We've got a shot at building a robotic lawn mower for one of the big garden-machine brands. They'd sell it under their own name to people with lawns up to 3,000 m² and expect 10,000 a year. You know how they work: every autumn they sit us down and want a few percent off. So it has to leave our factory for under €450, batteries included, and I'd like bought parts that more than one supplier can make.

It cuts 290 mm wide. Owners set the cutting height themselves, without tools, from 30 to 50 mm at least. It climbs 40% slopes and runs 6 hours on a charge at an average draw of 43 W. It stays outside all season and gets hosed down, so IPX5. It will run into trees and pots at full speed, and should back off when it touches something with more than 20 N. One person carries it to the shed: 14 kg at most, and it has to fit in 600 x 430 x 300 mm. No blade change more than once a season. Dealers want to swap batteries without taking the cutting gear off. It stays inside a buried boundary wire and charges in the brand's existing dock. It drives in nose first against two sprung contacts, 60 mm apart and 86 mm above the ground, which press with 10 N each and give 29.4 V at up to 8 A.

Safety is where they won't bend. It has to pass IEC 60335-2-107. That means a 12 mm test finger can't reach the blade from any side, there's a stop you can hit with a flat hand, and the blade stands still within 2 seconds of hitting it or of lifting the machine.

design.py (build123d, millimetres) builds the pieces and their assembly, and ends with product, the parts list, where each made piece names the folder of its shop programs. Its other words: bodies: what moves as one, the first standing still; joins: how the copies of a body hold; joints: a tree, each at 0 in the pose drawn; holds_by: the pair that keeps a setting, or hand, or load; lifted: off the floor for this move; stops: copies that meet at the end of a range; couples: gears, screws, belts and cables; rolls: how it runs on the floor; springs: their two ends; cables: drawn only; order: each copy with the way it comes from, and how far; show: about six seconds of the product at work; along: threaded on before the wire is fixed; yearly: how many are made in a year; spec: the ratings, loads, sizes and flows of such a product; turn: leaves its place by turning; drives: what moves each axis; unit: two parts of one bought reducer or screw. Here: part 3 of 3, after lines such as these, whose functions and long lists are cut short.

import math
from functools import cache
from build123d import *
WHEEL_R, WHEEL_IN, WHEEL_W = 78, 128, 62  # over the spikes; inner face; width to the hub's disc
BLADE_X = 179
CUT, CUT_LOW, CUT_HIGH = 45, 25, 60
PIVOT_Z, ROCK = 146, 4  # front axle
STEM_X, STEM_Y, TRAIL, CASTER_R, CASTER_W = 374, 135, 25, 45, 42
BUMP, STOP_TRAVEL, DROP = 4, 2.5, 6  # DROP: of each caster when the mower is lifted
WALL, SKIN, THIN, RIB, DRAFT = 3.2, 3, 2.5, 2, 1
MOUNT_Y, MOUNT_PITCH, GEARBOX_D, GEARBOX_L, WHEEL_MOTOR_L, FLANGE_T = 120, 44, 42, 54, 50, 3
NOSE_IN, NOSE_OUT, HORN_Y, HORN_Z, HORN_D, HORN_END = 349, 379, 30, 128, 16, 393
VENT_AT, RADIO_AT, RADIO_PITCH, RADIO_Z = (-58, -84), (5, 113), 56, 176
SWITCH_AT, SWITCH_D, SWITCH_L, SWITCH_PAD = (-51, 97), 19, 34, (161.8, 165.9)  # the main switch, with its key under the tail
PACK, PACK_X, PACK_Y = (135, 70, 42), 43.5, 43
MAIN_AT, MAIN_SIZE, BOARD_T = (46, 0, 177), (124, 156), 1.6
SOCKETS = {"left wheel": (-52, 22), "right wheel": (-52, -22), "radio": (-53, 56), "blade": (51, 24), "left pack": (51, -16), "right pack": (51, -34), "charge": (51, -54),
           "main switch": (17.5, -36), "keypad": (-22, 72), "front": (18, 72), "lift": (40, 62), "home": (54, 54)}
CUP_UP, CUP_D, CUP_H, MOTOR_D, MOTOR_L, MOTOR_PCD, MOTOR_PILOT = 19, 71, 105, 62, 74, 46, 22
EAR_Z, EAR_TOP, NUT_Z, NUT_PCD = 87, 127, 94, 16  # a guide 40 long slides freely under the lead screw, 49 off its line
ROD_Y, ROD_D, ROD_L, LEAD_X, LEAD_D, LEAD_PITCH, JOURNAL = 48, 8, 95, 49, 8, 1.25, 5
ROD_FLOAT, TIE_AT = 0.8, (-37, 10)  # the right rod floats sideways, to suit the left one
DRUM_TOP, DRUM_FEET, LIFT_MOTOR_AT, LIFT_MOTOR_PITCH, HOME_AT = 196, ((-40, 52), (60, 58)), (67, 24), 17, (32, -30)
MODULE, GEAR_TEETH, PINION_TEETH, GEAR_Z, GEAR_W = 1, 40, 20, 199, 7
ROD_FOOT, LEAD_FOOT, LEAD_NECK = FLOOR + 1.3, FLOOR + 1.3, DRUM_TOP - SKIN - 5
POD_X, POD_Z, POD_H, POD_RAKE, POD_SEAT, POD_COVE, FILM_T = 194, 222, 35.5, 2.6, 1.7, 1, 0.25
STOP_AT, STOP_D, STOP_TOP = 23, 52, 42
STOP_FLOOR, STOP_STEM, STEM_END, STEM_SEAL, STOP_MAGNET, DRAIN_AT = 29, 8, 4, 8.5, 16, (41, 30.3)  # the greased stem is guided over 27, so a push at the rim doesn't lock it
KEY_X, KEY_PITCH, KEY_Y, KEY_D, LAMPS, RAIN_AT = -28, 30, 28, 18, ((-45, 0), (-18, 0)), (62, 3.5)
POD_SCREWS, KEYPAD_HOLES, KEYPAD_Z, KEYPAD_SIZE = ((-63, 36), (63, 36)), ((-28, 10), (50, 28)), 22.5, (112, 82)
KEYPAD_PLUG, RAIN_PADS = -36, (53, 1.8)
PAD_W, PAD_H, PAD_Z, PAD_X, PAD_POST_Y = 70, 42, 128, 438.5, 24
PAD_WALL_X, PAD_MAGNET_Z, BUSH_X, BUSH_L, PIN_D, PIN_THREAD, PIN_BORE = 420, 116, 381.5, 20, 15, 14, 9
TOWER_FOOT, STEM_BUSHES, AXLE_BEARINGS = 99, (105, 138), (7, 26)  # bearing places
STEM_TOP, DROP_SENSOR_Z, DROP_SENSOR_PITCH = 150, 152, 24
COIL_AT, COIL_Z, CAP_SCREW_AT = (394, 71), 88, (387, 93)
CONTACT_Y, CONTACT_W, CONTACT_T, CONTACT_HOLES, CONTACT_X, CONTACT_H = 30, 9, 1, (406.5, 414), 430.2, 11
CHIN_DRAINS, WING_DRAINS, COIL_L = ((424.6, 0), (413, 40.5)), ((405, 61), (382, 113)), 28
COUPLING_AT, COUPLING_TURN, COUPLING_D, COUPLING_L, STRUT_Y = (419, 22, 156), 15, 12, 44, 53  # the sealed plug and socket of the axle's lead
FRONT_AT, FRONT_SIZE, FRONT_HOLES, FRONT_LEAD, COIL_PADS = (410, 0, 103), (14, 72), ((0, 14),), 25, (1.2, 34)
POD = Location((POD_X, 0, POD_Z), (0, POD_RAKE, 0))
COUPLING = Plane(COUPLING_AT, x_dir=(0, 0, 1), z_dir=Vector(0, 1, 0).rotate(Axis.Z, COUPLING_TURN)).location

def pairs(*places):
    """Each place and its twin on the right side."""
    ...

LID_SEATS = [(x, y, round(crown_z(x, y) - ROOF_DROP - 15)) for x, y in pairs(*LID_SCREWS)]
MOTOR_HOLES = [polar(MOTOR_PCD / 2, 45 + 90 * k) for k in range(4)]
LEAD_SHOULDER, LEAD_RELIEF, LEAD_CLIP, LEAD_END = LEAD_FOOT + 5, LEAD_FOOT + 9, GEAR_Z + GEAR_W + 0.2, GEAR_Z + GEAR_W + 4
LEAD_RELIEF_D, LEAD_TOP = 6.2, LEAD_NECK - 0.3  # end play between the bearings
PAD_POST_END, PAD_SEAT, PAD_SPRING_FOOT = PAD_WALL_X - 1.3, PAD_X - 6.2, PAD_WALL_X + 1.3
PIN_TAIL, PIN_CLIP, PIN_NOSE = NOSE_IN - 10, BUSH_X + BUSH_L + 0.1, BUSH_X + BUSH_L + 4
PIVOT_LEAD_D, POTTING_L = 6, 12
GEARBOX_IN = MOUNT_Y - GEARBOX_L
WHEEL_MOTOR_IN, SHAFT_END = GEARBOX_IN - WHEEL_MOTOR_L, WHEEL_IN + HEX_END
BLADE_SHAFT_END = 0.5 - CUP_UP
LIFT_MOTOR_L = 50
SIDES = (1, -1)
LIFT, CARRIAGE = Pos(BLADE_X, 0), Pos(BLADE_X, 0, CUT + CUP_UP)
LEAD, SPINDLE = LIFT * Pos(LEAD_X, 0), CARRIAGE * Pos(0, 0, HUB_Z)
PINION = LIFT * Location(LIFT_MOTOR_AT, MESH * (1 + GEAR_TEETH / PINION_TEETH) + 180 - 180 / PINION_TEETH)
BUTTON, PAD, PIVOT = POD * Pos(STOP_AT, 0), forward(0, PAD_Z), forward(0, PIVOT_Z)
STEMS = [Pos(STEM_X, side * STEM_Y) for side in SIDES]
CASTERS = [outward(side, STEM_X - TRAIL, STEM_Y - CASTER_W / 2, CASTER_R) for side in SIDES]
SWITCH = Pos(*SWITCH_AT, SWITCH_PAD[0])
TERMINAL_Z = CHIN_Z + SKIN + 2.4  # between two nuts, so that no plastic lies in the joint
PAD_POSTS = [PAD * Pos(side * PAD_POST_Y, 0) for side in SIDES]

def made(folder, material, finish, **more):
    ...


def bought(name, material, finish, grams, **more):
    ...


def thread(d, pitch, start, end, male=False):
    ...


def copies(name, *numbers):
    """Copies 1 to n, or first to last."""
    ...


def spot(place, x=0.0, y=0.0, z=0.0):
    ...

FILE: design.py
def put(names, way=None, travel=40, **more):
    return {"put": [names] if isinstance(names, str) else names, **({"from": list(way), "travel": travel} if way else {}), **more}


def group(name, *steps):
    return {"group": name, "steps": list(steps)}


def cable(d, *points, finish="black rubber"):
    """Points are (x, y, z) on the housing or (body, x, y, z); the cable passes each along the line between its neighbours."""
    stations = [(p[0], Vector(*p[1:])) if isinstance(p[0], str) else ("housing", Vector(*p)) for p in points]
    through = []
    for k, (body, at) in enumerate(stations):
        way = (at - stations[k - 1][1]).normalized() if k else Vector()
        way += (stations[k + 1][1] - at).normalized() if k + 1 < len(stations) else Vector()
        through.append([body, [round(v, 2) for v in at], [round(v, 3) for v in way.normalized()]])
    return {"d": d, "finish": finish, "through": through}


def socket(name, rise=20):
    """The two points by which a cable comes down into its socket on the main board."""
    x, y = MAIN_AT[0] + SOCKETS[name][0], SOCKETS[name][1]
    return (x, y, MAIN_AT[2] + rise), (x, y, MAIN_AT[2] + BOARD_T)


MATT, GLOSS, GREY, RUBBER, BOARD = "#1d1d20 plastic", "#070709 plastic", "#424246 plastic", "black rubber", "#1f6b3a plastic"
GEARMOTOR = "brushless motor 42 mm, 24 V 35 W 4800 rpm, Hall sensors, with three-stage planetary gearbox 80:1, sealed ball and needle bearings, square flange"
BLADE_MOTOR = "brushless motor 62 mm, 24 V 120 W 3000 rpm, Hall sensors, thermal cut-out 120 C in their supply, two ball bearings, shaft seal"
LIFT_MOTOR = "geared DC motor 25 mm, 24 V 2 W 190 rpm 0.1 N m, Hall encoder"
KEY_SWITCH = "sealed key switch 19 mm, 32 V 15 A, IP67, with a key that comes out when off"
LEAD_COUPLING = "overmoulded plug and socket 12 mm, keyed, 3 power poles 15 A and 6 signal poles, IP67"
BUSH = "flanged polymer bush {}, bore E10 once pressed in"
ABOVE, BELOW, AHEAD, BEHIND, LEFT, RIGHT = (0, 0, 1), (0, 0, -1), (1, 0, 0), (-1, 0, 0), (0, 1, 0), (0, -1, 0)
POD_UP, POD_DOWN = spot(Rot(0, POD_RAKE, 0), z=1), spot(Rot(0, POD_RAKE, 0), z=-1)
HANDS = ((1, "left", LEFT, RIGHT), (2, "right", RIGHT, LEFT))
GEAR_RATIO = 80
CUP_TOP = CUT + CUP_UP + SKIN + MOTOR_L
SPLIT = (PIN_TAIL - 12, 0, PIVOT_Z)  # where the pivot's lead parts into its signal and charge tails
LOOM = [("front axle", *spot(COUPLING, z=COUPLING_L + z)) for z in (0, 3)]  # where the axle's loom leaves its socket
LOOM_BACK = [("front axle", *at) for at in ((402, 77, 153), (392, 76, 149), (387.5, 65, 145), (393, STRUT_Y, 140))]  # and turns back over the strut


def gearmotor_parts(k):
    return [f"{name}-{k}" for name in ("Wheel gearbox", "Planet carrier", "Wheel stator", "Wheel rotor")]


def caster_bearing(n):
    return [f"Caster bearing outer-{n}", f"Caster bearing inner-{n}"]


def caster_steps(k, hand, out, inward):
    first, axle = 2 * k - 1, 2 * k + 3
    return [group(f"{hand} caster wheel", put(f"Caster hub-{k}"), put(f"Caster tyre-{k}", out), put(caster_bearing(first), inward, 20), put(caster_bearing(first + 1), out, 20)),
            group(f"{hand} caster", put(f"{hand.title()} caster rod-1"), put(f"Stem magnet-{k}", ABOVE, 10), put(f"Caster clip-{first}", ABOVE, 55), put(f"Thrust washer-{k}", ABOVE, 55),
                  put(f"Caster clip-{axle}", out, 40), put(f"@{hand} caster wheel", out), put(f"Caster clip-{axle + 1}", out, 20), put(f"Caster cap-{k}", out, 15))]


product = {
    "name": "Robotic lawn mower with a 290 mm star blade",
    "yearly": 10000,
    "pieces": {
        "Tub": made("tub", "PP-GF30", MATT),
        "Lid": made("lid", "ASA", GLOSS),
        "Top cover": made("cover", "ASA", GLOSS),
        "Deck": made("deck", "PP-GF30", "#2a2a2d plastic"),
        "Left comb": made("comb_left", "PA6-GF30", MATT),
        "Right comb": made("comb_right", "PA6-GF30", MATT),
        "Rear guard": made("rear_guard", "PA6-GF30", MATT),
        "Battery clamp": made("battery_clamp", "PC-ABS V0", "#3a3a3e plastic"),
        "Keypad pod": made("pod", "ASA", GLOSS),
        "Pod gasket": made("pod_gasket", "foam", RUBBER),  # closed-cell EPDM sponge
        "Keypad film": made("film", "PET", GLOSS),
        "Key mat": made("key_mat", "silicone", "#232326 plastic"),
        "Stop button": made("stop_button", "PC", "#d0183c plastic"),
        "Stop spring": made("stop_spring", "stainless steel 304", "stainless steel"),
        "Wheel hub": made("wheel_hub", "PA6-GF30", MATT),
        "Hub cap": made("hub_cap", "ASA", MATT),
        "Tyre": made("tyre", "rubber NR", RUBBER),
        "Star blade": made("blade", "stainless spring steel 301", "stainless steel"),
        "Blade hub": made("blade_hub", "aluminium 6061-T6", "aluminium"),
        "Motor cup": made("motor_cup", "aluminium A380", "black paint"),
        "Guide drum": made("guide_drum", "PA6-GF30", "#3a3a3e plastic"),
        "Lead screw": made("lead_screw", "stainless steel 303", "stainless steel", threads=[thread(LEAD_D, LEAD_PITCH, (0, 0, LEAD_TOP), (0, 0, LEAD_RELIEF), True)]),
        "Lift gear": made("lift_gear", "acetal (POM)", "white plastic"),
        "Lift pinion": made("lift_pinion", "PA6", "#e6dfc8 plastic"),
        "Axle beam": made("beam", "ASA", "#232326 plastic"),
        "Beam cap": made("beam_cap", "ASA", GREY),
        "Bumper pad": made("bumper_pad", "ASA", "#141416 plastic"),
        "Bumper spring": made("bumper_spring", "stainless steel 304", "stainless steel"),
        "Pivot pin": made("pivot_pin", "stainless steel 303", "stainless steel", threads=[thread(PIN_THREAD, 1.5, (0, 0, PIN_TAIL), (0, 0, NOSE_IN + 4), True)]),
        "Charging contact": made("contact", "brass C260", "nickel"),
        "Left caster rod": made("caster_rod_left", "stainless steel 304", "stainless steel"),  # both rods are cold-drawn, with a yield of 450 MPa
        "Right caster rod": made("caster_rod_right", "stainless steel 304", "stainless steel"),
        "Caster hub": made("caster_hub", "PP", MATT),
        "Caster cap": made("caster_cap", "ASA", MATT),
        "Caster tyre": made("caster_tyre", "rubber NR", RUBBER),
        "Main board": made("main_board", "FR4", BOARD),
        "Keypad board": made("keypad_board", "FR4", BOARD),
        "Front board": made("front_board", "FR4", BOARD),

        "Wheel gearbox": bought(GEARMOTOR, "steel", "zinc steel", 310),
        "Planet carrier": bought(GEARMOTOR, "steel", "steel", 270, threads=[thread(5, 0.8, (0, 0, SHAFT_END), (0, 0, SHAFT_END - 15))]),
        "Wheel stator": bought(GEARMOTOR, "steel", "blackened steel", 330),
        "Wheel rotor": bought(GEARMOTOR, "steel", "steel", 100),
        "Blade motor": bought(BLADE_MOTOR, "steel", "aluminium", 830, threads=[thread(4, 0.7, (*at, SKIN), (*at, SKIN + 10)) for at in MOTOR_HOLES]),
        "Blade rotor": bought(BLADE_MOTOR, "steel", "steel", 280, threads=[thread(4, 0.7, (0, 0, BLADE_SHAFT_END), (0, 0, BLADE_SHAFT_END + 12))]),
        "Lift motor": bought(LIFT_MOTOR, "steel", "zinc steel", 95, threads=[thread(3, 0.5, (*at, DRUM_TOP - SKIN), (*at, DRUM_TOP - SKIN - 6)) for at in pairs((0, LIFT_MOTOR_PITCH / 2))]),
        "Lift motor shaft": bought(LIFT_MOTOR, "steel", "steel", 3),
        "Battery pack": bought("lithium-ion battery pack 25.9 V 7 Ah, 7S2P 18650 of 3.5 Ah, with protection board and thermistor", "PVC", "#1f55a8 plastic", 850),
        "Foam pad": bought("self-adhesive soft polyurethane foam pad 100 x 40 x 6.4", "foam", "#303030 plastic", 3),
        "Radio module": bought("GNSS, LTE and Bluetooth module with aerials, 5 V 2 W", "ABS", "#c8c8c4 plastic", 35),
        "Home sensor": bought("Hall proximity sensor 6 mm, 5 V", "PA6", MATT, 3),
        "Boundary coil": bought("pick-up coil 100 mH on a ferrite core, cast in epoxy, 14 x 28", "copper", MATT, 18),
        "Vent": bought("snap-in membrane vent 10 mm, IP67", "PA6", MATT, 1),
        "Lid gasket": bought("endless sealing cord 4 mm, closed-cell EPDM sponge", "foam", RUBBER, 9),
        "Wiper seal": bought("wiper seal 72 x 82 x 7, NBR", "rubber NBR", RUBBER, 8),
        **{name: bought(BUSH.format("8 x 10 x 10"), "acetal (POM)", "#d8c890 plastic", 1) for name in ("Guide bush", "Stem bush")},
        "Pivot bush": bought(BUSH.format("15 x 17 x 20"), "acetal (POM)", "#d8c890 plastic", 2),
        "Wheel drop sensor": bought("potted omnipolar Hall switch 31 x 11 x 3, 3 to 24 V, on over 40 mT, IP67", "PA6", MATT, 4),
        "Main switch": bought(KEY_SWITCH, "PA6", MATT, 22, threads=[thread(SWITCH_D, 1, (0, 0, 0), (0, 0, 12), True)]),
        "Safety key": bought(KEY_SWITCH, "PA6", MATT, 4),
        "Switch nut": bought("panel nut M19 x 1, 22 x 3, nickel-plated brass", "brass C360", "nickel", 3, threads=[thread(SWITCH_D, 1, (0, 0, 0), (0, 0, 3))]),
        **{name: bought(LEAD_COUPLING, "TPU", MATT, 5) for name in ("Lead plug", "Lead socket")},
        "Light pipe": bought("light pipe 3 x 9", "PC", "clear", 0.1),
        "Ring terminal": bought("ring terminal M3 for 1.5 mm2", "copper", "tin", 1),
        "Hub washer": bought("large washer DIN 9021, 4.3 x 12 x 1, stainless", "stainless steel 304", "stainless steel", 0.6),
        "Stop washer": bought("large washer 4.3 x 14 x 1, stainless", "stainless steel 304", "stainless steel", 1),
        "Bumper washer": bought("large washer DIN 9021, 3.2 x 9 x 0.8, stainless", "stainless steel 304", "stainless steel", 0.4),
        "Lift nut": bought("flanged brass nut M8 for a lead screw, 22 x 15, holes on a 16 circle", "brass C360", "brass", 12, threads=[thread(LEAD_D, LEAD_PITCH, (0, 0, -5), (0, 0, 10))]),
        "Caster clip": bought("retaining clip for a shaft, circlip DIN 471 8 x 0.8, stainless", "stainless spring steel 301", "stainless steel", 0.2, flexible=True),
        "Cable tie": bought("cable tie 2.5 x 100", "PA6", MATT, 0.2, flexible=True),
        "Pivot potting": bought("polyurethane potting resin", "TPU", "#3a2a1a plastic", 0.5),
        **{name: {"bought": "MAGNET 6x3"} for name in ("Magnet", "Stop magnet", "Stem magnet")},  # the stop magnets face down with their south poles
        **{name: {"bought": size, "material": "rubber NBR"} for name, size in (("Gearbox seal", "ORING 42x2"), ("Motor seal", "ORING 54x2"), ("Stem seal", "ORING 8x1.5"), ("Pivot seal", "ORING 14x1.5"),
                                                                                  ("Lid screw seal", "ORING 4.5x1"), ("Cover screw seal", "ORING 3.2x1"), ("Vent seal", "ORING 10x1.5"), ("Switch seal", "ORING 19x1.5"))},
        **{f"{name} {part}": bought(f"sealed ball bearing {size}", "steel", "steel", grams * share) for name, size, grams in (("Caster bearing", "608-2RS, 8 x 22 x 7", 12), ("Lead bearing", "625-2RS, 5 x 16 x 5", 5))
           for part, share in (("outer", 0.75), ("inner", 0.25))},
        **{name: {"bought": size, "finish": "stainless steel"} for size, names in {
            "TAPPING 3.9x13": ("Lid screw", "Deck screw", "Gearbox screw", "Drum screw", "Clamp screw", "Pod screw", "Cap screw", "Guard screw", "Stop screw"),
            "TAPPING 2.9x9.5": ("Cover screw", "Lift nut screw", "Main board screw", "Radio screw", "Keypad screw", "Sensor screw", "Front board screw", "Bumper screw"),
            "ISO7380 M5x16": ("Wheel screw",), "ISO7380 M5x10": ("Blade screw",), "ISO7380 M4x10": ("Motor screw", "Hub screw"), "ISO7045 M3x8": ("Lift motor screw",),
            "TAPPING 2.9x13": ("Comb screw",), "STUD M3x12": ("Contact stud",), "ISO10511 M3": ("Lock nut",), "ISO4026 M4x6": ("Set screw",), "ISO7089 M5": ("Wheel washer",), "ISO7089 M8": ("Thrust washer",), "ISO4032 M3": ("Contact nut",), "ISO4035 M14x1.5": ("Pivot nut",),
            "DIN6799 4": ("Gear clip",), "DIN6799 12": ("Pivot clip",), "ISO2338 8x95": ("Guide rod",), "ISO2338 2x12": ("Rain pin",)}.items() for name in names},  # the guide rods are of class h8
    },

    "bodies": {
        "housing": ["Tub-1"],
        **{f"{hand} wheel": [f"{name}-{k}" for name in ("Planet carrier", "Wheel hub", "Tyre", "Wheel washer", "Wheel screw", "Hub cap")] for k, hand, *_ in HANDS},
        **{f"{hand} rotor": [f"Wheel rotor-{k}"] for k, hand, *_ in HANDS},
        "carriage": ["Motor cup-1", *copies("Guide bush", 4), "Lift nut-1", *copies("Lift nut screw", 2), "Magnet-1", "Blade motor-1", "Motor seal-1", *copies("Motor screw", 4)],
        "blade": ["Blade rotor-1", "Blade hub-1", "Set screw-1", "Hub washer-1", "Hub screw-1", "Star blade-1", *copies("Blade screw", 4)],
        "lead screw": ["Lead screw-1", *copies("Lead bearing inner", 2), "Lift gear-1", "Gear clip-1"],
        "lift pinion": ["Lift motor shaft-1", "Lift pinion-1"],
        "safety key": ["Safety key-1"],
        "stop button": ["Stop button-1", *copies("Stop magnet", 2), "Stop washer-1", "Stop screw-1"],
        "front axle": ["Axle beam-1", "Beam cap-1", "Pivot bush-1", *copies("Cap screw", 2), *copies("Boundary coil", 2), *copies("Charging contact", 2), *copies("Contact stud", 4), *copies("Ring terminal", 2),
                       *copies("Contact nut", 2), *copies("Lock nut", 4), "Front board-1", *copies("Front board screw", 2), *copies("Stem bush", 4), *copies("Bumper spring", 2),
                       *copies("Wheel drop sensor", 2), *copies("Sensor screw", 4), "Lead plug-1", "Lead socket-1"],
        "bumper": ["Bumper pad-1", "Magnet-2", *copies("Bumper washer", 2), *copies("Bumper screw", 2)],
        **{f"{hand} caster": [f"{hand.title()} caster rod-1", f"Thrust washer-{k}", f"Stem magnet-{k}", *copies("Caster bearing inner", 2 * k - 1, 2 * k),
                              *(copy for first in (2 * k - 1, 2 * k + 3) for copy in copies("Caster clip", first, first + 1))] for k, hand, *_ in HANDS},
        **{f"{hand} caster wheel": [f"Caster hub-{k}", f"Caster tyre-{k}", f"Caster cap-{k}", *copies("Caster bearing outer", 2 * k - 1, 2 * k)] for k, hand, *_ in HANDS},
    },
    "joins": [
        *([f"{a}-{k}", f"{b}-{k}", how] for k in (1, 2) for a, b, how in (("Tyre", "Wheel hub", "press"), ("Wheel hub", "Planet carrier", "press"), ("Caster tyre", "Caster hub", "press"), ("Hub cap", "Wheel hub", "snap"), ("Caster cap", "Caster hub", "snap"))),
        *([f"Caster bearing outer-{n}", f"Caster hub-{(n + 1) // 2}", "press"] for n in range(1, 5)),
        *([a, "Axle beam-1", "press"] for a in (*copies("Stem bush", 4), "Lead socket-1")),
        *([a, "Motor cup-1", "press"] for a in copies("Guide bush", 4)),
        *([f"Contact stud-{n}", f"Charging contact-{2 - n % 2}", "press"] for n in range(1, 5)),  # clinch studs: each ribbed head is pressed flush into the strip and isn't drawn
        *([a, "Keypad pod-1", "press"] for a in copies("Key mat", 2)),  # each key is tight in its hole, under the closed film
        *([a, b, "press"] for a, b in (("Guide rod-1", "Tub-1"), ("Wiper seal-1", "Tub-1"), ("Lead bearing outer-1", "Tub-1"), ("Lead bearing outer-2", "Guide drum-1"),
                                        ("Lift pinion-1", "Lift motor shaft-1"), ("Pivot bush-1", "Axle beam-1"))),
        ["Stem seal-1", "Keypad pod-1", "press"],  # squeezed 20%; its seat is deep enough for the whole stroke, and the stop washer shuts it in
        *([f"Caster clip-{n}", f"{hand.title()} caster rod-1", "clamp"] for k, hand, *_ in HANDS for n in (2 * k - 1, 2 * k, 2 * k + 3, 2 * k + 4)),
        ["Vent-1", "Tub-1", "snap"], ["Cable tie-1", "Guide drum-1", "tie"],
        *([a, b, "glue"] for a, b in (("Keypad film-1", "Keypad pod-1"), ("Home sensor-1", "Guide drum-1"), ("Pivot potting-1", "Pivot pin-1"), ("Magnet-1", "Motor cup-1"), ("Magnet-2", "Bumper pad-1"))),
        *([f"{a}-{k}", b, "glue"] for k, hand, *_ in HANDS for a, b in (("Stop magnet", "Stop button-1"), ("Stem magnet", f"{hand.title()} caster rod-1"))),
        *([f"{a}-{k}", b, "glue"] for k in (1, 2) for a, b in (("Foam pad", f"Battery pack-{k}"), ("Boundary coil", "Axle beam-1"), ("Light pipe", "Keypad pod-1"), ("Rain pin", "Keypad pod-1"))),
        *([a, b, "glue"] for b, screws in (("Planet carrier-1", ["Wheel screw-1"]), ("Planet carrier-2", ["Wheel screw-2"]), ("Blade hub-1", [*copies("Blade screw", 4), "Set screw-1"]), ("Blade rotor-1", ["Hub screw-1"]),
                                           ("Blade motor-1", copies("Motor screw", 4)), ("Lift motor-1", copies("Lift motor screw", 2)), ("Pivot pin-1", ["Pivot nut-1"])) for a in screws),
    ],
    "joints": [
        *({"name": f"{hand} {part}", "type": "hinge", "on": "housing", "moves": f"{hand} {part}", "at": [0, out[1] * y, WHEEL_R], "axis": LEFT} for _, hand, out, _ in HANDS for part, y in (("wheel", MOUNT_Y - 5), ("rotor", GEARBOX_IN - 20))),
        {"name": "cutting height", "type": "slide", "on": "housing", "moves": "carriage", "at": [BLADE_X, ROD_Y, CUT + CUP_UP + (EAR_Z + EAR_TOP) / 2], "axis": ABOVE, "range": [CUT_LOW - CUT, CUT_HIGH - CUT]},
        {"name": "blade", "type": "hinge", "on": "carriage", "moves": "blade", "at": spot(CARRIAGE, z=8), "axis": ABOVE},
        {"name": "lead screw", "type": "hinge", "on": "housing", "moves": "lead screw", "at": spot(LEAD, z=LEAD_NECK + 2.5), "axis": ABOVE},
        {"name": "lift pinion", "type": "hinge", "on": "housing", "moves": "lift pinion", "at": spot(PINION, z=DRUM_TOP - 6), "axis": ABOVE},
        {"name": "stop button", "type": "slide", "on": "housing", "moves": "stop button", "at": spot(BUTTON, z=STOP_FLOOR), "axis": POD_DOWN, "range": [0, STOP_TRAVEL]},
        {"name": "safety key", "type": "hinge", "on": "housing", "moves": "safety key", "at": spot(SWITCH, z=4), "axis": ABOVE, "range": [0, 90], "holds_by": ["Main switch-1", "Safety key-1"]},
        {"name": "front axle", "type": "hinge", "on": "housing", "moves": "front axle", "at": spot(PIVOT, z=BUSH_X + BUSH_L / 2), "axis": AHEAD, "range": [-ROCK, ROCK], "holds_by": "load", "lifted": True},
        {"name": "bumper", "type": "slide", "on": "front axle", "moves": "bumper", "at": [PAD_WALL_X, PAD_POST_Y, PAD_Z], "axis": BEHIND, "range": [0, BUMP]},
        *({"name": f"{hand} caster", "type": "turn-slide", "on": "front axle", "moves": f"{hand} caster", "at": spot(STEMS[k - 1], z=STEM_BUSHES[0] + 5), "axis": BELOW,
           "range": {"slide": [0, DROP], "turn": [-180, 180]}, "holds_by": "load", "lifted": True} for k, hand, *_ in HANDS),  # it swivels all round; the ground holds it up
        *({"name": f"{hand} caster wheel", "type": "hinge", "on": f"{hand} caster", "moves": f"{hand} caster wheel", "at": spot(CASTERS[k - 1], z=AXLE_BEARINGS[0] + 3.5), "axis": LEFT} for k, hand, *_ in HANDS),
    ],
    "stops": [
        {"joint": "cutting height", "at": CUT_LOW - CUT, "between": ["Guide bush-1", "Tub-1"]},
        {"joint": "cutting height", "at": CUT_HIGH - CUT, "between": ["Guide bush-3", "Guide drum-1"]},
        {"joint": "stop button", "at": 0, "between": ["Stop washer-1", "Keypad pod-1"]},
        {"joint": "stop button", "at": STOP_TRAVEL, "between": ["Stop button-1", "Keypad pod-1"]},
        {"joint": "bumper", "at": 0, "between": ["Bumper washer-1", "Axle beam-1"]},
        {"joint": "bumper", "at": BUMP, "between": ["Bumper pad-1", "Axle beam-1"]},
        *({"joint": "front axle", "at": side * ROCK, "between": ["Axle beam-1", "Tub-1"]} for side in SIDES),
        *({"joint": f"{hand} caster.slide", "at": at, "between": pair} for k, hand, *_ in HANDS
          for at, pair in ((0, [f"Thrust washer-{k}", f"Stem bush-{2 * k - 1}"]), (DROP, [f"Caster clip-{2 * k}", f"Stem bush-{2 * k}"]))),
    ],
    "couples": [
        *({"follows": f"{hand} rotor", "drive": f"{hand} wheel", "ratio": GEAR_RATIO, "between": [f"Wheel rotor-{k}", f"Planet carrier-{k}"], "unit": True} for k, hand, *_ in HANDS),
        {"follows": "lead screw", "drive": "cutting height", "ratio": -360 / LEAD_PITCH, "between": ["Lead screw-1", "Lift nut-1"]},
        {"follows": "lift pinion", "drive": "lead screw", "ratio": -GEAR_TEETH / PINION_TEETH, "between": ["Lift pinion-1", "Lift gear-1"]},
    ],
    "drives": [
        *({"joint": f"{hand} wheel", "by": [f"Wheel stator-{k}", f"Wheel rotor-{k}"], "rated": 4.2, "peak": 8, "speed": 360} for k, hand, *_ in HANDS),
        {"joint": "blade", "by": ["Blade motor-1", "Blade rotor-1"], "rated": 0.35, "peak": 0.6, "speed": 18000},
        {"joint": "cutting height", "by": ["Lift motor-1", "Lift motor shaft-1"], "rated": 100, "peak": 180, "speed": 2},
    ],
    "rolls": {"along": AHEAD, "wheels": [[f"{hand} {wheel}", f"{tyre}-{k}"] for k, hand, *_ in HANDS for wheel, tyre in (("wheel", "Tyre"), ("caster wheel", "Caster tyre"))]},
    "springs": [
        {"copy": "Stop spring-1", "from": ["housing", spot(BUTTON, z=STOP_FLOOR)], "to": ["stop button", spot(BUTTON, z=STOP_TOP - 3)]},
        *({"copy": f"Bumper spring-{k}", "from": ["front axle", spot(post, z=PAD_SPRING_FOOT)], "to": ["bumper", spot(post, z=PAD_SEAT)]} for k, post in enumerate(PAD_POSTS, 1)),
    ],
    # Rails. CELLS: two 7S2P packs, changed as a pair, 25.9 V (29.4 V full), each behind a 15 A fuse. PACK: CELLS behind the key switch, "main switch" cables; with the key out no motor has power.
    #   CHARGE: dock contacts, 29.4 V 8 A, to CELLS through a 10 A fuse, an ideal diode and a switch that the controller closes only while the packs are between 0 and 45 C and not full.
    #   MOTOR: PACK behind the stop switch; the controller holds the sum to 10 A. With that switch open, 470 ohm leave 60 mA at most: enough for the bridges to short the phases, too little to drive.
    #   5 V 1.5 A: step-down converter from PACK or CHARGE. 3.3 V 0.3 A: regulator from 5 V. The front axle has a current-limited 3.3 V 0.15 A of its own.
    # Wheel motors (1.8 A, 3.5 A peak) and their Hall sensors: three half bridges each, "left wheel" and "right wheel" cables. Shorted phases brake them.
    # Blade motor (5.4 A, 9 A peak), its Hall sensors and thermal cut-out: three half bridges, "blade" cable, with a turn of slack in the cup. It brakes into the packs through the stop switch's diode.
    # Lift motor (0.3 A) and its encoder: one H bridge, "lift" cable. Home sensor: "home" cable. Pack thermistors: in the pack cables.
    # Stop button: two magnets over two Hall sensors, "keypad" cable (with keys, lamps and rain pins). The drives run only while both read 10 to 32 mT, so a push of 1.3, a lost or reversed magnet
    #   or any broken wire clears a latch that opens the stop switch. The controller reads both sensors too, can open that switch by itself, and sets the latch again only on the start key.
    # Lifting: each caster drops 6 and takes its magnet from its sensor (100 to 13 mT). Either one tells the controller; both together clear the latch.
    # Drop sensors, bumper sensor (zeroed at rest, 15 N at 1.2 mm), boundary coils and dock contacts: the axle's loom, its sealed coupling, and one lead through the hollow pivot to "front" and "charge".
    # Tilt and knocks beside the pad: the main board's accelerometer. Radio: 5 V and serial, "radio" cable. The controller's program is left out
    "cables": [
        *(cable(5, (0, side * WHEEL_MOTOR_IN, WHEEL_R), (0, side * 11, WHEEL_R + 1), (-6, side * 3.2, 95), (-22, side * 3.2, 125), (-31, side * 4, 155), (-32, side * 6, 180), (-24, side * 14, 202), *socket(f"{hand} wheel"))
          for side, hand in zip(SIDES, ("left", "right"))),
        *(cable(5, (PACK_X + PACK[0] / 2, y, 140), (114, y, 141), (124, y, 158), (123, y, 185), (113, (y + SOCKETS[name][1]) / 2, 206), *socket(name, 22), finish="red rubber") for y, name in ((12, "left pack"), (-34, "right pack"))),
        cable(6, *(("carriage", BLADE_X + x, y, CUP_TOP + z) for x, y, z in ((-18, 0, 0), (-18, 0, 8), (-11, -16, 17), (9, -18, 23), (20, 0, 27))), (BLADE_X + 9, 15, 186), (BLADE_X - 10, 17, 195),
              *((BLADE_X + TIE_AT[0] + x, TIE_AT[1], DRUM_TOP + 3.3) for x in (12, 4, -4, -10)), (116, 16, 207), *socket("blade", 23)),
        cable(4, (246, 24, DRUM_TOP - SKIN - LIFT_MOTOR_L), (246, 24, 138), (240, 36, 125), (222, 58, 124), (200, 62, 123), (178, 65, 125), (140, 76, 150), (118, 72, 195), (100, 66, 204), *socket("lift")),
        cable(3, (*spot(LIFT, *HOME_AT)[:2], DRUM_TOP + 4), (*spot(LIFT, *HOME_AT)[:2], 203), (198, -26, 209), (186, 6, 208), (160, 30, 207), (120, 54, 205), *socket("home")),
        cable(4, spot(POD, KEYPAD_PLUG, 0, KEYPAD_Z), spot(POD, KEYPAD_PLUG, 0, 13), spot(POD, -57, 0, -1), (120, -2, 210), (80, 20, 222), (40, 60, 218), *socket("keypad", 24), finish="#9a9a9a plastic"),
        *(cable(1.2, spot(POD, x, y, POD_H - 9), spot(POD, x, y, POD_H - 10), spot(POD, x - 5, y, KEYPAD_Z + 3.2), spot(POD, RAIN_PADS[0], math.copysign(RAIN_PADS[1], y), KEYPAD_Z + BOARD_T)) for x, y in pairs(RAIN_AT)),
        cable(3, (RADIO_AT[0], RADIO_AT[1] - 16, RADIO_Z + 8), (RADIO_AT[0], 92, RADIO_Z + 9), (2, 76, 200), *socket("radio")),
        *(cable(2.6, spot(SWITCH, 0, side * 4, SWITCH_L), spot(SWITCH, 0, side * 4, SWITCH_L + 4), (-40, 88 + 3 * side, 212), (0, 46 + 3 * side, 216), (44, -12 + 3 * side, 213),
                *((x + 3.6 * side, y, z) for x, y, z in socket("main switch")), finish="red rubber") for side in SIDES),
        cable(PIVOT_LEAD_D, *(("front axle", *at) for at in (spot(COUPLING), spot(COUPLING, z=-2), (415, 4, 152.5))), *((x, 0, PIVOT_Z) for x in (PIN_NOSE - 4, PIN_NOSE - 14, PIN_TAIL, SPLIT[0]))),
        cable(4, SPLIT, (SPLIT[0] - 6, 1, PIVOT_Z), (300, 22, 160), (262, 60, 172), (222, 63, 198), (196, 63, 203), (172, 66, 204), (130, 78, 204), (84, 78, 206), *socket("front"), finish="#9a9a9a plastic"),
        *(cable(2.6, SPLIT, (SPLIT[0] - 6, -1, PIVOT_Z + side), (300, -22, 158 + 2 * side), (262, -60, 170 + 2 * side), (215, -64, 200 + 2 * side), (130, -62, 205 + 2 * side),
                *((x, y + 2 * side, z) for x, y, z in socket("charge", 22)), finish=colour) for side, colour in zip(SIDES, ("red rubber", RUBBER))),
        cable(3, *LOOM, *LOOM_BACK, *(("front axle", *at) for at in ((403, 42, 136), (407, 32, 124), (FRONT_AT[0], FRONT_LEAD, 111), (FRONT_AT[0], FRONT_LEAD, FRONT_AT[2] + BOARD_T))), finish="#9a9a9a plastic"),
        *(cable(2.6, *LOOM, *((body, x, y, z + rise) for body, x, y, z in LOOM_BACK),
                *(("front axle", *at) for at in (*way, (409, side * 45, 100), (CONTACT_HOLES[0], side * (CONTACT_Y + 12), TERMINAL_Z + 2.4), (CONTACT_HOLES[0], side * (CONTACT_Y + 11), TERMINAL_Z + 2.1))), finish=colour)
          for side, colour, rise, way in ((1, "red rubber", -3, ((402, 46, 131), (408, 44, 116))), (-1, RUBBER, 3, ((402, 38, 141), (407, 18, 137), (407, -18, 136), (408, -39, 120))))),
        cable(2.4, *LOOM, *(("front axle", *at) for at in ((400, 88, 156), (396, 103, 155), (STEM_X + 3, STEM_Y - 16, DROP_SENSOR_Z + 1.5), (STEM_X, STEM_Y - 5.5, DROP_SENSOR_Z + 1.5)))),
        cable(2.4, *LOOM, *((body, x, y, z + 6) for body, x, y, z in LOOM_BACK),
              *(("front axle", *at) for at in ((401, 34, 146), (409, 14, 140), (409, -20, 140), (404, -54, 146), (400, -88, 154), (396, -103, 155), (STEM_X + 3, 16 - STEM_Y, DROP_SENSOR_Z + 1.5), (STEM_X, 5.5 - STEM_Y, DROP_SENSOR_Z + 1.5)))),
        *(cable(1, *(("front axle", x + lead * 1.8, side * y, z) for x, y, z in ((*COIL_AT, COIL_Z + THIN + COIL_L), (*COIL_AT, 126), (396, 54, 136), (410, 38, 124), *((FRONT_AT[0] + COIL_PADS[0], COIL_PADS[1], z) for z in (110, FRONT_AT[2] + BOARD_T)))), finish=colour)
          for side in SIDES for lead, colour in zip(SIDES, ("red rubber", RUBBER))),
    ],
    "order": [
        put("Tub-1"),
        group("vent", put("Vent-1"), put("Vent seal-1", ABOVE, 12)), put("@vent", BELOW, 15),
        *(step for k, hand, out, _ in HANDS for step in (put(f"Gearbox seal-{k}", out, 10), put(gearmotor_parts(k), out, 110), put(copies("Gearbox screw", 4 * k - 3, 4 * k), out, 20))),
        group("switch", put(["Main switch-1", "Safety key-1"]), put("Switch seal-1", ABOVE, 40)), put("@switch", BELOW, 45), put("Switch nut-1", ABOVE, 45),
        group("pivot", put("Pivot pin-1"), put("Pivot seal-1", BEHIND, 45), put("Pivot potting-1", in_place="poured")),  # the lead is potted upright on the bench; its crimped tails go into their plugs once the nut is on
        put("@pivot", AHEAD, 60), put("Pivot nut-1", path=[[-14, 0, 0], [0, 0, 100]]),  # the greased O-ring goes over the thread on a sleeve, and into the tub with the pin
        put("Wiper seal-1", BELOW, 15), put(copies("Guide rod", 2), ABOVE, 110), put(["Lead bearing outer-1", "Lead bearing inner-1"], ABOVE, 110),
        group("cutting unit", put("Motor cup-1"), put([*copies("Guide bush", 3, 4), "Magnet-1"], ABOVE, 35), put([*copies("Guide bush", 2), "Lift nut-1"], BELOW, 110), put(copies("Lift nut screw", 2), BELOW, 110),
              group("blade motor", put(["Blade motor-1", "Blade rotor-1"]), put("Motor seal-1", BELOW, 30)), put("@blade motor", ABOVE, 150),
              put(copies("Motor screw", 4), BELOW, 15), put("Lead screw-1", ABOVE, 75)),
        put("@cutting unit", ABOVE, 190),
        group("drum", put("Guide drum-1"), put(["Lead bearing outer-2", "Lead bearing inner-2"], BELOW, 70), put(["Lift motor-1", "Lift motor shaft-1"], BELOW, 85), put([*copies("Lift motor screw", 2), "Home sensor-1"], ABOVE, 35)),
        put("@drum", ABOVE, 105), put(copies("Drum screw", 4), ABOVE, 115),
        put("Lift pinion-1", ABOVE), put("Lift gear-1", ABOVE), put("Gear clip-1", path=[[-8, 0, 0], [0, 0, 30]]), put("Cable tie-1", in_place="threaded"),
        put(copies("Battery pack", 2), ABOVE, 115), put(copies("Foam pad", 2), ABOVE, 75), put("Battery clamp-1", ABOVE, 105), put(copies("Clamp screw", 4), ABOVE, 115),
        put(["Main board-1", "Radio module-1"], ABOVE, 60), put([*copies("Main board screw", 8), *copies("Radio screw", 2)], ABOVE, 65),
        group("pod", put("Keypad pod-1"), put([*copies("Light pipe", 2), *copies("Rain pin", 2)], POD_UP, 15), put("Keypad film-1", POD_UP, 10), put("Stem seal-1", POD_DOWN, 30), put("Stop spring-1", POD_UP, 15),
              group("button", put("Stop button-1"), put(copies("Stop magnet", 2), POD_DOWN, 35)), put("@button", POD_UP, 45), put("Stop washer-1", POD_DOWN, 30), put("Stop screw-1", POD_DOWN, 35),
              put(copies("Key mat", 2), POD_DOWN, 40), put("Keypad board-1", POD_DOWN, 30), put(copies("Keypad screw", 4), POD_DOWN, 35)),
        group("lid", put("Lid-1"), put("Pod gasket-1", POD_UP), put(copies("Cover screw seal", 6), ABOVE, 50), put("Top cover-1", ABOVE, 60), put(copies("Cover screw", 6), BELOW, 75), put("@pod", POD_UP, 45), put(copies("Pod screw", 4), POD_DOWN, 60)),
        put(["Lid gasket-1", *copies("Lid screw seal", len(LID_SEATS))], ABOVE, 60), put("@lid", ABOVE, 60), put(copies("Lid screw", len(LID_SEATS)), BELOW, 125),
        put("Blade hub-1", BELOW, 25), put("Hub washer-1", BELOW, 10), put("Hub screw-1", BELOW, 15), put("Set screw-1", AHEAD, 25),
        group("deck", put("Deck-1"), put(["Left comb-1", "Right comb-1"], BELOW, 15), put(copies("Comb screw", 10), BELOW, 40), put(copies("Comb screw", 11, 12), ABOVE, 55)),
        put("@deck", BELOW, 95), put(copies("Deck screw", 4), BELOW, 95), put("Rear guard-1", BELOW, 95), put(copies("Guard screw", 4), BELOW, 40), put("Star blade-1", BELOW, 20), put(copies("Blade screw", 4), BELOW, 25),
        *(step for k, hand, out, inward in HANDS for step in (group(f"{hand} wheel", put(f"Wheel hub-{k}"), put(f"Tyre-{k}", inward, 65)), put(f"@{hand} wheel", out, 50),
                                                               put(f"Wheel washer-{k}", out, 45), put(f"Wheel screw-{k}", out, 55), put(f"Hub cap-{k}", out, 15))),
        *(step for hand in HANDS for step in caster_steps(*hand)),
        group("front axle", put("Axle beam-1"), put("Pivot bush-1", BEHIND, 30), put(copies("Boundary coil", 2), ABOVE, 80),
              *(step for k, hand, *_ in HANDS for step in (group(f"{hand} contact", put(f"Charging contact-{k}"), put([f"Contact stud-{k}", f"Contact stud-{k + 2}"], BELOW, 15)), put(f"@{hand} contact", BELOW, 20))),
              put(copies("Contact nut", 2), ABOVE, 85), put(copies("Ring terminal", 2), ABOVE, 85), put(copies("Lock nut", 4), ABOVE, 85),
              put("Front board-1", ABOVE, 65), put(copies("Front board screw", 2), ABOVE, 75),
              put(copies("Bumper spring", 2), AHEAD, 25), group("pad", put("Bumper pad-1"), put("Magnet-2", BEHIND, 15)), put("@pad", AHEAD, 25),
              put(copies("Bumper washer", 2), path=[[-3, 0, 0], [0, 0, 45]]), put(copies("Bumper screw", 2), path=[[-12, 0, 0], [0, 0, 45]]),
              *(step for k, hand, *_ in HANDS for step in (put(f"Stem bush-{2 * k - 1}", BELOW, 20), put(f"Stem bush-{2 * k}", ABOVE, 40), put(f"@{hand} caster", BELOW, 60), put(f"Caster clip-{2 * k}", ABOVE, 30))),
              put(copies("Wheel drop sensor", 2), ABOVE, 20), put(copies("Sensor screw", 4), ABOVE, 25)),
        put("@front axle", AHEAD, 70), put("Pivot clip-1", ABOVE, 35), put(["Lead plug-1", "Lead socket-1"], ABOVE, 25),  # the plug goes through the pivot bush ahead of the pin
        put("Beam cap-1", ABOVE, 30), put(copies("Cap screw", 2), BELOW, 65),
    ],
    "show": [
        {"move": {"cutting height": CUT_HIGH - CUT, "blade": -720}, "seconds": 0.8},
        {"move": {"cutting height": CUT_LOW - CUT + 5, "blade": -2160}, "seconds": 1},
        {"move": {"roll": 400, "blade": -5760}, "seconds": 1.8, "steady": True},
        {"move": {"bumper": BUMP, "blade": -6120}, "seconds": 0.3},
        {"move": {"roll": 250, "bumper": 0, "left caster.turn": -180, "right caster.turn": 180, "blade": -7560}, "seconds": 1.1},
        {"move": {"roll": 450, "left caster.turn": 0, "right caster.turn": 0, "blade": -9000}, "seconds": 1},
        {"move": {"stop button": STOP_TRAVEL, "blade": -9360}, "seconds": 0.4},
        {"move": {"stop button": 0, "cutting height": 0}, "seconds": 0.5},
    ],
    "spec": {"size": [534, 386, 263], "grams": 12600, "volts": 25.9, "watts": 43, "run_hours": 6, "ip": 25},  # the rating is IPX5
}
